Truck builders need a tapered roller bearing for the inner end of a front wheel hub. It carries the wheel's weight together with cornering thrust in one direction. A smaller, opposed bearing at the outer end takes thrust the other way. The hub turns and the spindle stands still.

Fitters press one side of the bearing into the hub and slide the other onto the spindle, then bring the two together. Whatever goes on the spindle must stay whole when held any way up.

We are a general bearing maker with forging, moulding, presswork, machining, heat treatment, grinding and plating. We buy in bar, tube, strip, wire, castings and polymers.

| Need | Target or limit |
|---|---|
| Volume | 100,000 a year |
| Spindle | 70 g6; root fillet 8 mm; shoulder 100 mm across |
| Hub | Bore 150 P7; shoulder fillet 2.5 mm, 130 mm inside |
| Distance between the two shoulder faces | 40.0 to 40.2 mm |
| Life, 90% survival | 1,000,000 km at 35 kN mean equivalent load, 3.1 m per wheel turn |
| Worst radial blow | 115 kN, ISO 76 safety factor at least 2 |
| Worst thrust | 110 kN, contact pressure below 4.0 GPa |
| Thrust set up on the opposed bearing by 35 kN radial | At most 12 kN |
| Speed | 700 rpm continuous, in grease |
| Tilt from spindle bending | 3 minutes of arc at 35 kN |
| Temperature | -40 to 120 °C |
| Mass | At most 3.4 kg |
| Factory cost | At most 14 euros |

## Design

**What the wheel asks for**

A million kilometres at 3.1 m a turn is 323 million turns. With the roller-bearing life exponent of 10/3, the dynamic rating must be 35 x 323^0.3 = 198 kN. The blow needs a static rating of 2 x 115 = 230 kN. The radial room is fixed at (150 - 70)/2 = 40 mm, shared by two rings and one row of rollers.

The contact angle comes first, because two targets pull on it. Radial load sets up a thrust of about Fr/(2Y), with Y = 0.4 cot(angle). A steep 28° cup would send 23 kN to the opposed bearing, far over 12. A flat 8° cup wedges too hard: 110 kN of thrust puts 110/(16 sin 8°) = 49 kN on each of 16 rollers, and the pressure reaches about 4.0 GPa. I take the angle of ISO 355 size 30314, 12.95°, with the raceway 125.24 mm across at the cup's back face. That sets up 10.1 kN and puts 31 kN on each roller under the worst thrust. The 35 kN wheel load on top raises the heaviest to 31 + 2 x 35/(16 cos 12.95°) = 35 kN.

**Filling the ring with rollers**

The cup raceway, cone raceway and roller axes all meet in one point on the bearing axis, 272.3 mm behind the cup's back face. Surface speeds then match along the whole roller, so it rolls without scrubbing. With 4° of included taper on the roller, its axis leans 10.95° and the cone raceway 8.95°.

The roller is 25 mm long and 21.5 mm at the large end, on the taper before crowning. Its mean diameter is 20.6 mm on a pitch circle of 112.2 mm. At mid-roller that leaves 8.8 mm of cup wall and 11.0 mm of cone wall. Neighbouring rollers stand 1.3 mm apart. Seventeen would leave less than 0.01 mm, so they would touch, and touching flanks run in opposite directions: at 700 rpm each roller spins at about 1,840 rpm, so they would rub at 4 m/s. I stay at 16 and keep them apart with a cage.

With 22.6 mm of flank between the corners, the ratings are:

- Static: 44 x (1 - 0.179) x 16 x 22.6 x 20.63 x cos 12.95° = 263 kN.
- Dynamic: 1.1 x 88.8 x (22.6 cos 12.95°)^(7/9) x 16^(3/4) x 20.6^(29/27) = 223 kN.

A roller 20 mm long would give only 184 kN, which misses the life.

Tilt would load the roller's ends, so the middle 13 mm of flank is straight and 6 mm at each end curves away. Where the corner radius starts, the flank has dropped 0.038 mm. Three minutes of tilt over 11.3 mm uses 0.010 mm. The contact itself closes at most about 0.018 mm, with only the straight part carrying, under the heaviest roller load of normal running, 4.08 x 35/(16 cos 12.95°) = 9.2 kN. The crown goes on the roller because one grinding then serves both raceways, which stay straight.

If I count only the straight 13 mm, pressure on the cone is 1.7 GPa at the 35 kN wheel load and 3.4 GPa with 110 kN of thrust added.

**Where the taper pushes**

The taper squeezes each roller toward its large end with 2 sin 2° = 7% of its contact force, or 2.5 kN at worst. A rib must stop it. On the cup, that rib would overhang the mouth and stop the two halves from separating, so it goes on the cone: 105.4 mm across and 8 mm thick at the root. Over one roller pitch of 18.8 mm, the shear there is 2,500/(8 x 18.8) = 17 MPa.

A flat roller end would bear on its edge. I grind it to a sphere of 290 mm radius and lean the rib's face 9.2° from square, so they touch 2 mm above the raceway, clear of the 1.2 mm corner radius. Grease can wedge in there. Above the 3.2 mm guiding face the rib falls back at 30° to let grease in.

A low rib at the small end, 92 mm across, stands 0.3 mm clear of the seated rollers. It carries nothing in service and only stops them from sliding off the loose unit.

**Rings that fit the neighbours**

The cone's back corner has to clear an 8 mm spindle fillet. A blend of 11 mm radius leaves the back face at 86.8 mm diameter and meets the bore 8.4 mm down. A full tangent radius would eat more of the seating face. As drawn, the face bears on the shoulder from 86.8 to 100 mm, at 110,000/1,940 = 57 MPa under the worst thrust.

The cup's back corner is 3 mm for the hub's 2.5 mm fillet. The cup is 30 mm wide. Carrying it on to 40 mm would add about 0.15 kg of unsprung ring that no roller touches. The cone is 37 mm wide, and its back face and the cup's are 40 mm apart.

Both rings and the rollers are 100Cr6 bearing steel, hardened right through in oil to 60 HRC for the rings and 61 for the rollers. Case-hardening steel would take shock well, but it needs hours in a carburising furnace, and the cost aim rules that out. At 100,000 a year forging dies pay, so the rings are hot forged, turned in two chuckings, hardened and ground. Forging cannot form the track between the cone's ribs, so that is turned, with a relief at each end for the grinding wheel.

The 1.6 million rollers are cold headed from wire, tumbled, hardened, and ground on the flank and large end. The taper lets them leave the die. The shallow recess in the large end comes from heading and keeps the wheel off the dead centre.

**Keeping the rollers in the cage**

Machined brass would make a good cage, but the cost aim decides against it. Moulded polyamide loses strength and ages at 120 °C beside a brake. I press the cage from 2.66 mm DC01 strip: a cone with its wall at 11°, a large ring, 16 bars and a small ring turned inward as a flange. It rides on the rollers, 2.1 mm clear of the cone and about 2.2 mm clear of the cup.

The bars lie outside the roller centres, where there is more room. They are at least 4.2 mm wide, well over the sheet thickness that piercing needs. Each side of a pocket has a wing standing 1 mm inward, coined to 28° so that the roller meets a face and not a sheared edge. Play is 0.15 mm a side. Between the wings the pocket is 3 mm narrower than the roller, which can therefore lift only about 0.15/sin 28° = 0.3 mm. Even with the cage floating, I estimate 0.7 mm, against 1.8 mm of small rib.

That hold also blocks assembly, since the small rib has to pass the rollers. So the cage is drawn with its small end spread about 3° and closed afterwards. Pockets are pierced after drawing, because holes in the blank would stretch. The wings are coined next, and the pocket sides are then shaved.

**Putting it together**

Nothing is bought finished. Sixteen rollers from one size group go into the spread cage from inside, small ends down. The cone is lowered in, and its small rib tips the rollers 1.8 mm outward as it passes. A die closes the cage. The unit then goes into the cup and is turned to seat the rollers, the width is measured, and the bearing is oiled.

**Check against the brief**

- Volume: forging, heading and presswork suit 100,000 a year.
- Spindle and hub: hub met; sliding onto the spindle missed at the extreme, as the smallest bore on the largest spindle is 0.005 mm tight and needs a light push. The bore's lower limit must rise above -0.010 mm before release. Bore 70 mm, 0/-0.015; outside 150 mm, 0/-0.018; both fillets cleared.
- Distance between shoulders: met at 40.0 mm, the lower limit, so grinding must aim above it.
- Life: met by calculation, (223/35)^(10/3) = 480 million turns, or 1.49 million km.
- Radial blow: met, 263/115 = 2.3.
- Worst thrust: met, 3.4 GPa against 4.0 on the cone with 35 kN radial as well; the cup's hollow raceway sees less.
- Thrust on the opposed bearing: met, 10.1 kN.
- Speed: to be tested. I estimate a limit of 2,600 rpm in grease.
- Tilt: met on geometry, 0.028 mm used of 0.038; to be tested.
- Temperature: steel throughout suits the range; grease and rib to be tested hot and cold.
- Mass: met, about 3 kg against 3.4.
- Staying whole: met on geometry; to be tested by handling.
- Cost: not costed, so the 14 euros is not shown; material and every operation have still to be priced. Through-hardened steel, headed rollers, a pressed cage and oil instead of plating serve it.

I accept some weak spots. Above the wings a pocket is only 0.7 to 1.0 mm narrower than its roller, so the hold depends on the wings. Closing shrinks the cage's small ring by an estimated 3 to 4%, which needs a press trial. The pocket ends are square to the bearing axis, not to the leaning roller, so they meet it at an edge. And ISO 355 size 30314, with the same bore and outside diameter, is 38 mm wide, so the two do not interchange.

design.py (build123d, millimetres) builds the pieces and their assembly, and ends with product, the parts list, where each made piece names the folder of its shop programs. Its other words: bodies: what moves as one, the first standing still; joints: a tree, each at 0 in the pose drawn; lifts_off: kept on by its weight, or free to be pulled out; couples: gears, screws, belts and cables; order: each copy with the way it comes from, and how far; show: about six seconds of the product at work; set: formed after fitting; planet: wheels on a carrier; part_of: the larger machine; carries: the load of its use; yearly: how many are made in a year; spec: the ratings, loads, sizes and flows of such a product; aside: pushed off its place meanwhile.

FILE: design.py
"""Single-row tapered roller bearing 70 x 150 x 40, the inner bearing of a truck's front hub."""
from math import asin, cos, degrees, radians, sin, tan

from build123d import *


BORE = 70  # ISO 355 size 30314: slides on a spindle of 70 g6
OUTSIDE = 150  # ISO 355 size 30314: pressed into a hub bore of 150 P7
WIDTH = 40

CUP_WIDTH = 30
CUP_ANGLE = 12.95  # raceway to the axis, ISO 355
CUP_RACE_D = 125.24  # at the back face, ISO 355
CUP_MOUTH_D = 142.4  # inner edge of the thin front face
CUP_MOUTH_DEPTH = 1.2
CUP_BACK_R = 3  # clears the fillet of the hub's shoulder
CUP_FRONT_R = 0.8
CHAMFER = 0.8  # edges at the small ends of both rings

ROLLERS = 16
ROLLER_D = 21.5  # at the large end
ROLLER_LENGTH = 25
ROLLER_TAPER = 2  # a side
CROWN_LENGTH = 6  # the flank curves away at both ends, so that they take no edge load on either raceway
CROWN_DROP = 0.06  # at the end faces
ROLLER_CORNER_R = 1.2
END_SPHERE_R = 290
RECESS_D = 10.4
RECESS_FLOOR_D = 9.4
RECESS_DEPTH = 0.6

CONE_WIDTH = 37
SPINDLE_R = 11  # the blend into the bore; it clears the spindle's root fillet
BLEND_D = 86.8  # where it meets the ground back face in an edge
LARGE_RIB_D = 105.4
RIB_CHAMFER = 0.3
RIB_LAND = 3.2  # height of the ground guiding face
RIB_LAYBACK = 30  # beyond it the rib falls away and lets grease in
RIB_CONTACT = 2  # height over the raceway where a roller's end bears
SMALL_RIB_D = 92  # stands higher than the loosest cage lets the rollers lift
SMALL_RIB_GAP = 0.3
SMALL_RIB_R = 0.4
RELIEF_R = 0.5  # grinding relief at the small rib
UNDERCUT_R = 0.6  # in the corner of the large rib, wholly under the roller's corner radius, tangent to the guiding face
UNDERCUT_DEPTH = 0.2  # below the raceway

SHEET = 2.66
CAGE_RIM_D = 129.5  # inside
CAGE_RIM_Z = 35.5
CAGE_ANGLE = 11  # wall to the axis
CAGE_FLANGE_Z = 0.5  # underside
CAGE_BEND_R = 2.7  # inside
CAGE_HOLE_D = 96
POCKET_ENDS = (3.7, 29.35)  # heights, 0.25 clear of the roller's ends
POCKET_WIDTHS = (18.5, 20.65)  # at those ends, where the cut edges stand clear of the roller
POCKET_R = 0.8
WING_ENDS = (7.5, 20)  # between these heights the bars carry wings, on which the rollers bear
WING_STEP = 1  # a wing stands so far into the pocket, 0.15 clear of the roller
WING_RAMP = 1.5
WING_ANGLE = 28  # its face is coined to the roller's tangent
WING_DEPTH = 1.3  # of that face, from the wall's inside

# Raceways and rollers meet in one apex on the axis, so the rollers roll without scrubbing.
APEX_Z = -CUP_RACE_D / 2 / tan(radians(CUP_ANGLE))
LEAN = CUP_ANGLE - ROLLER_TAPER
CONE_ANGLE = LEAN - ROLLER_TAPER
LARGE_END = ROLLER_D / 2 / tan(radians(ROLLER_TAPER))  # from the apex
SMALL_END = LARGE_END - ROLLER_LENGTH
SPHERE_Z = ROLLER_LENGTH - (END_SPHERE_R**2 - ROLLER_D**2 / 4) ** 0.5  # its centre, on the roller's axis
RIB_ANGLE = LEAN - degrees(asin((ROLLER_D / 2 - RIB_CONTACT) / END_SPHERE_R))
CONE_FRONT_Z = WIDTH - CONE_WIDTH
PITCH = 360 / ROLLERS
SEATS = [Rot(0, 0, PITCH * (k + 0.5)) * Pos(0, 0, APEX_Z) * Rot(0, LEAN, 0) * Pos(0, 0, SMALL_END) for k in range(ROLLERS)]


def heading(angle):
    """Unit step in the half section (radius, height), leaning outward from the axis."""
    return Vector(sin(radians(angle)), cos(radians(angle)))


def at_radius(point, angle, radius):
    return point + heading(angle) * ((radius - point.X) / heading(angle).X)


def at_height(point, angle, height):
    return point + heading(angle) * ((height - point.Y) / heading(angle).Y)


def meet(point, angle, other, other_angle):
    across = heading(other_angle + 90)
    return point + heading(angle) * ((other - point).dot(across) / heading(angle).dot(across))


def corner(sketch, point):
    return sketch.vertices().sort_by_distance(point)[0]


def flank(z):
    """A point of the crowned flank, z from the roller's small end."""
    crowned = max(CROWN_LENGTH - min(z, ROLLER_LENGTH - z), 0) / CROWN_LENGTH
    return (SMALL_END + z) * tan(radians(ROLLER_TAPER)) - CROWN_DROP * crowned**2, z


def pocket_edge(z, step=0):
    """A point (half width, height) of a pocket's side."""
    (small, large), (low, high) = POCKET_WIDTHS, POCKET_ENDS
    return (small + (large - small) * (z - low) / (high - low)) / 2 - step, z


APEX = Vector(0, APEX_Z)
RIB_POINT = APEX + heading(LEAN) * (SMALL_END + SPHERE_Z) + heading(RIB_ANGLE) * END_SPHERE_R
LARGE_ROOT = meet(APEX, CONE_ANGLE, RIB_POINT, RIB_ANGLE + 90)
LARGE_LAND = LARGE_ROOT + heading(RIB_ANGLE + 90) * RIB_LAND
LARGE_EDGE = at_radius(LARGE_LAND, 90 - RIB_LAYBACK, LARGE_RIB_D / 2)
SMALL_ROOT = meet(APEX, CONE_ANGLE, APEX + heading(LEAN) * (SMALL_END - SMALL_RIB_GAP), LEAN + 90)
SMALL_EDGE = at_radius(SMALL_ROOT, LEAN + 90, SMALL_RIB_D / 2)
SMALL_RELIEF = SMALL_ROOT + heading(LEAN) * RELIEF_R
RACE_END = LARGE_ROOT - heading(CONE_ANGLE) * (UNDERCUT_R + (UNDERCUT_R**2 - (UNDERCUT_R - UNDERCUT_DEPTH) ** 2) ** 0.5)
LARGE_HEEL = LARGE_ROOT + heading(RIB_ANGLE + 90) * (UNDERCUT_R - UNDERCUT_DEPTH)
BLEND = [Vector(BLEND_D / 2, WIDTH), Vector(BORE / 2, WIDTH - (BLEND_D - BORE) / 2)]
CUP_RACE = [at_height(APEX, CUP_ANGLE, z) for z in (0, CUP_WIDTH - CUP_MOUTH_DEPTH)]
POCKET_SIDE = [pocket_edge(POCKET_ENDS[0]), pocket_edge(WING_ENDS[0] - WING_RAMP), *[pocket_edge(z, WING_STEP) for z in WING_ENDS],
               pocket_edge(WING_ENDS[1] + WING_RAMP), pocket_edge(POCKET_ENDS[1])]
CAGE_RIM = Vector(CAGE_RIM_D / 2, CAGE_RIM_Z)


def make_cup():
    back, front = (OUTSIDE / 2, 0), (OUTSIDE / 2, CUP_WIDTH)
    with BuildPart() as cup:
        with BuildSketch(Plane.XZ) as section:
            Polygon(CUP_RACE[0], back, front, (CUP_MOUTH_D / 2, CUP_WIDTH), CUP_RACE[1], align=None)
            fillet(corner(section, back), CUP_BACK_R)
            fillet(corner(section, front), CUP_FRONT_R)
            chamfer(corner(section, CUP_RACE[0]), CHAMFER)
        revolve(axis=Axis.Z)
    return cup.part


def make_cone():
    bore_front = (BORE / 2, CONE_FRONT_Z)
    rib_front, rib_back = (SMALL_RIB_D / 2, CONE_FRONT_Z), (LARGE_RIB_D / 2, WIDTH)
    with BuildPart() as cone:
        with BuildSketch(Plane.XZ) as section:
            with BuildLine():
                Polyline(BLEND[1], bore_front, rib_front, SMALL_EDGE, SMALL_ROOT, RACE_END)
                RadiusArc(RACE_END, LARGE_HEEL, UNDERCUT_R)
                Polyline(LARGE_HEEL, LARGE_LAND, LARGE_EDGE, rib_back, BLEND[0])
                RadiusArc(*BLEND, -SPINDLE_R)
            make_face()
            fillet(corner(section, SMALL_EDGE), SMALL_RIB_R)
            chamfer([corner(section, bore_front), corner(section, rib_front)], CHAMFER)
            chamfer(corner(section, rib_back), RIB_CHAMFER)
            with Locations(SMALL_RELIEF):
                Circle(RELIEF_R, mode=Mode.SUBTRACT)
        revolve(axis=Axis.Z)
    return cone.part


def make_roller():
    small, large = flank(0), flank(ROLLER_LENGTH)
    lip = (RECESS_D / 2, SPHERE_Z + (END_SPHERE_R**2 - RECESS_D**2 / 4) ** 0.5)
    floor = ROLLER_LENGTH - RECESS_DEPTH
    with BuildPart() as roller:
        with BuildSketch(Plane.XZ) as section:
            with BuildLine():
                Polyline(lip, (RECESS_FLOOR_D / 2, floor), (0, floor), (0, 0), small)
                middle = Line(flank(CROWN_LENGTH), flank(ROLLER_LENGTH - CROWN_LENGTH))
                TangentArc(middle @ 0, small, tangent=-(middle % 0))
                TangentArc(middle @ 1, large, tangent=middle % 1)
                RadiusArc(large, lip, -END_SPHERE_R)
            make_face()
            fillet([corner(section, small), corner(section, large)], ROLLER_CORNER_R)
        revolve(axis=Axis.Z)
    return roller.part


def wing_lip(angle, y, z):
    """Where a wing's coined face ends, in plan, at a point of the pocket's side."""
    inside = (at_height(CAGE_RIM, angle, z).X ** 2 - (y - WING_STEP) ** 2) ** 0.5
    return Vector(inside + WING_DEPTH, y - WING_STEP)


def wing_vees(angle, ends):
    """The two vees that bevel a pocket's wings, between two points of its side."""
    with BuildPart() as vees:
        for y, z in ends:
            crest = wing_lip(angle, y, z) + heading(90 + WING_ANGLE) * 0.2  # just inside the pocket
            with BuildSketch(Plane.XY.offset(z)):
                Polygon(crest, *[crest - heading(90 + way * WING_ANGLE) * SHEET for way in (1, -1)], align=None)
        loft()
        mirror(about=Plane.XZ)
    return vees.part


def make_cage(angle=CAGE_ANGLE, hole=CAGE_HOLE_D, flange=CAGE_FLANGE_Z, side=POCKET_SIDE):
    vees = wing_vees(angle, (side[1], side[-2]))
    rim_out = CAGE_RIM + Vector(SHEET / cos(radians(angle)), 0)
    bend_in = at_height(CAGE_RIM, angle, flange + SHEET)
    bend_out = at_height(rim_out, angle, flange)
    with BuildPart() as cage:
        with BuildSketch(Plane.XZ) as section:
            Polygon((hole / 2, bend_out.Y), bend_out, rim_out, CAGE_RIM, bend_in, (hole / 2, bend_in.Y), align=None)
            fillet(corner(section, bend_in), CAGE_BEND_R)
            fillet(corner(section, bend_out), CAGE_BEND_R + SHEET)
        revolve(axis=Axis.Z)
        with BuildSketch(*[Plane.YZ.rotated((0, 0, PITCH * k)) for k in range(ROLLERS)]) as pocket:
            Polygon(*side, *[(-y, z) for y, z in reversed(side)], align=None)
            fillet(pocket.vertices(), POCKET_R)
        extrude(amount=OUTSIDE / 2, mode=Mode.SUBTRACT)
        with PolarLocations(0, ROLLERS):
            add(vees, mode=Mode.SUBTRACT)
    return cage.part


if __name__ == "__main__":
    roller = make_roller()
    assembly = Compound(children=[
        Location() * make_cup(),  # Cup-1
        Location() * make_cone(),  # Cone-1
        Rot(0, 0, PITCH / 2) * make_cage(),  # Cage-1
        *[seat * roller for seat in SEATS],  # Roller
    ])

CAGE_RATIO = sin(radians(CONE_ANGLE)) / (sin(radians(CONE_ANGLE)) + sin(radians(CUP_ANGLE)))
SPIN_RATIO = -(1 - CAGE_RATIO) * sin(radians(CONE_ANGLE)) / sin(radians(ROLLER_TAPER))
STATIC_RATING = 260000  # newtons, radial, ISO 76; the hub's opposed bearing takes the thrust that it sets up
ROLLER_MIDDLE = APEX + heading(LEAN) * (SMALL_END + ROLLER_LENGTH / 2)
LOAD_CENTRE_Z = at_radius(ROLLER_MIDDLE, CUP_ANGLE + 90, 0).Y  # where the rollers' forces meet on the axis
THRUST_RATING = 130000  # newtons, the thrust that equals the dynamic rating of 220 kN, ISO 281
POCKET_ENTRY = 7  # each roller goes into its pocket from inside the cage
RIB_PASS = 1.8  # the rollers give way so far into the open cage as the small rib goes by
NAMES = [f"Roller-{k + 1}" for k in range(ROLLERS)]
UP = [0, 0, 1]

product = {
    "name": "Tapered roller bearing 70 x 150 x 40",
    "yearly": 100000,
    "part_of": "truck front wheel hub",
    "pieces": {
        "Cup": {"folder": "cup", "material": "bearing steel 100Cr6", "finish": "ground steel"},
        "Cone": {"folder": "cone", "material": "bearing steel 100Cr6", "finish": "ground steel"},
        "Roller": {"folder": "roller", "material": "bearing steel 100Cr6", "finish": "ground steel"},
        "Cage": {"folder": "cage", "material": "steel DC01", "finish": "steel", "set": True},
    },
    "bodies": {"cup": ["Cup-1"], "cone": ["Cone-1"], "cage": ["Cage-1"], **{name.lower(): [name] for name in NAMES}},
    "joints": [
        {"name": "cone", "type": "hinge", "on": "cup", "moves": "cone", "at": [0, 0, 0], "axis": UP, "lifts_off": True},
        # The cage touches neither ring: it rides on the rollers and lifts out with the cone
        {"name": "cage", "type": "hinge", "on": "cone", "moves": "cage", "at": [0, 0, 0], "axis": UP},
        # The rollers have no pins: raceways and large rib guide them, and they float in their pockets
        *[{"name": name.lower(), "type": "hinge", "on": "cage", "moves": name.lower(), "at": seat.position, "axis": seat.z_axis.direction}
          for name, seat in zip(NAMES, SEATS)],
    ],
    "couples": [
        {"follows": "cage", "drive": "cone", "ratio": CAGE_RATIO - 1, "between": [NAMES[0], "Cone-1"], "friction": True, "planet": True},
        *[{"follows": name.lower(), "drive": "cone", "ratio": SPIN_RATIO, "between": [name, "Cone-1"], "friction": True, "planet": True} for name in NAMES],
    ],
    "order": [
        {"group": "cone unit", "steps": [
            {"put": ["Cage-1"]},
            *[{"put": [name], "path": [seat.x_axis.direction * -POCKET_ENTRY, [0, 0, WIDTH]]} for name, seat in zip(NAMES, SEATS)],
            # The cage is still spread here; it is crimped shut once the cone is in.
            # The rollers tip their small ends outward past the small rib
            {"put": ["Cone-1"], "from": UP, "travel": WIDTH,
             "aside": {name: seat.x_axis.direction * RIB_PASS for name, seat in zip(NAMES, SEATS)}},
        ]},
        {"put": ["Cup-1"]},
        {"put": ["@cone unit"], "from": UP, "travel": WIDTH},
    ],
    "show": [{"move": {"cone": 900}, "seconds": 6, "steady": True}],
    "carries": [{"on": ["Cone-1"], "newtons": THRUST_RATING}],
    "spec": {"size": [OUTSIDE, OUTSIDE, WIDTH], "grams": 3000,
             "loads": [{"on": "Cone-1", "newtons": STATIC_RATING, "way": [1, 0, 0], "at": [0, 0, LOAD_CENTRE_Z]}]},
}
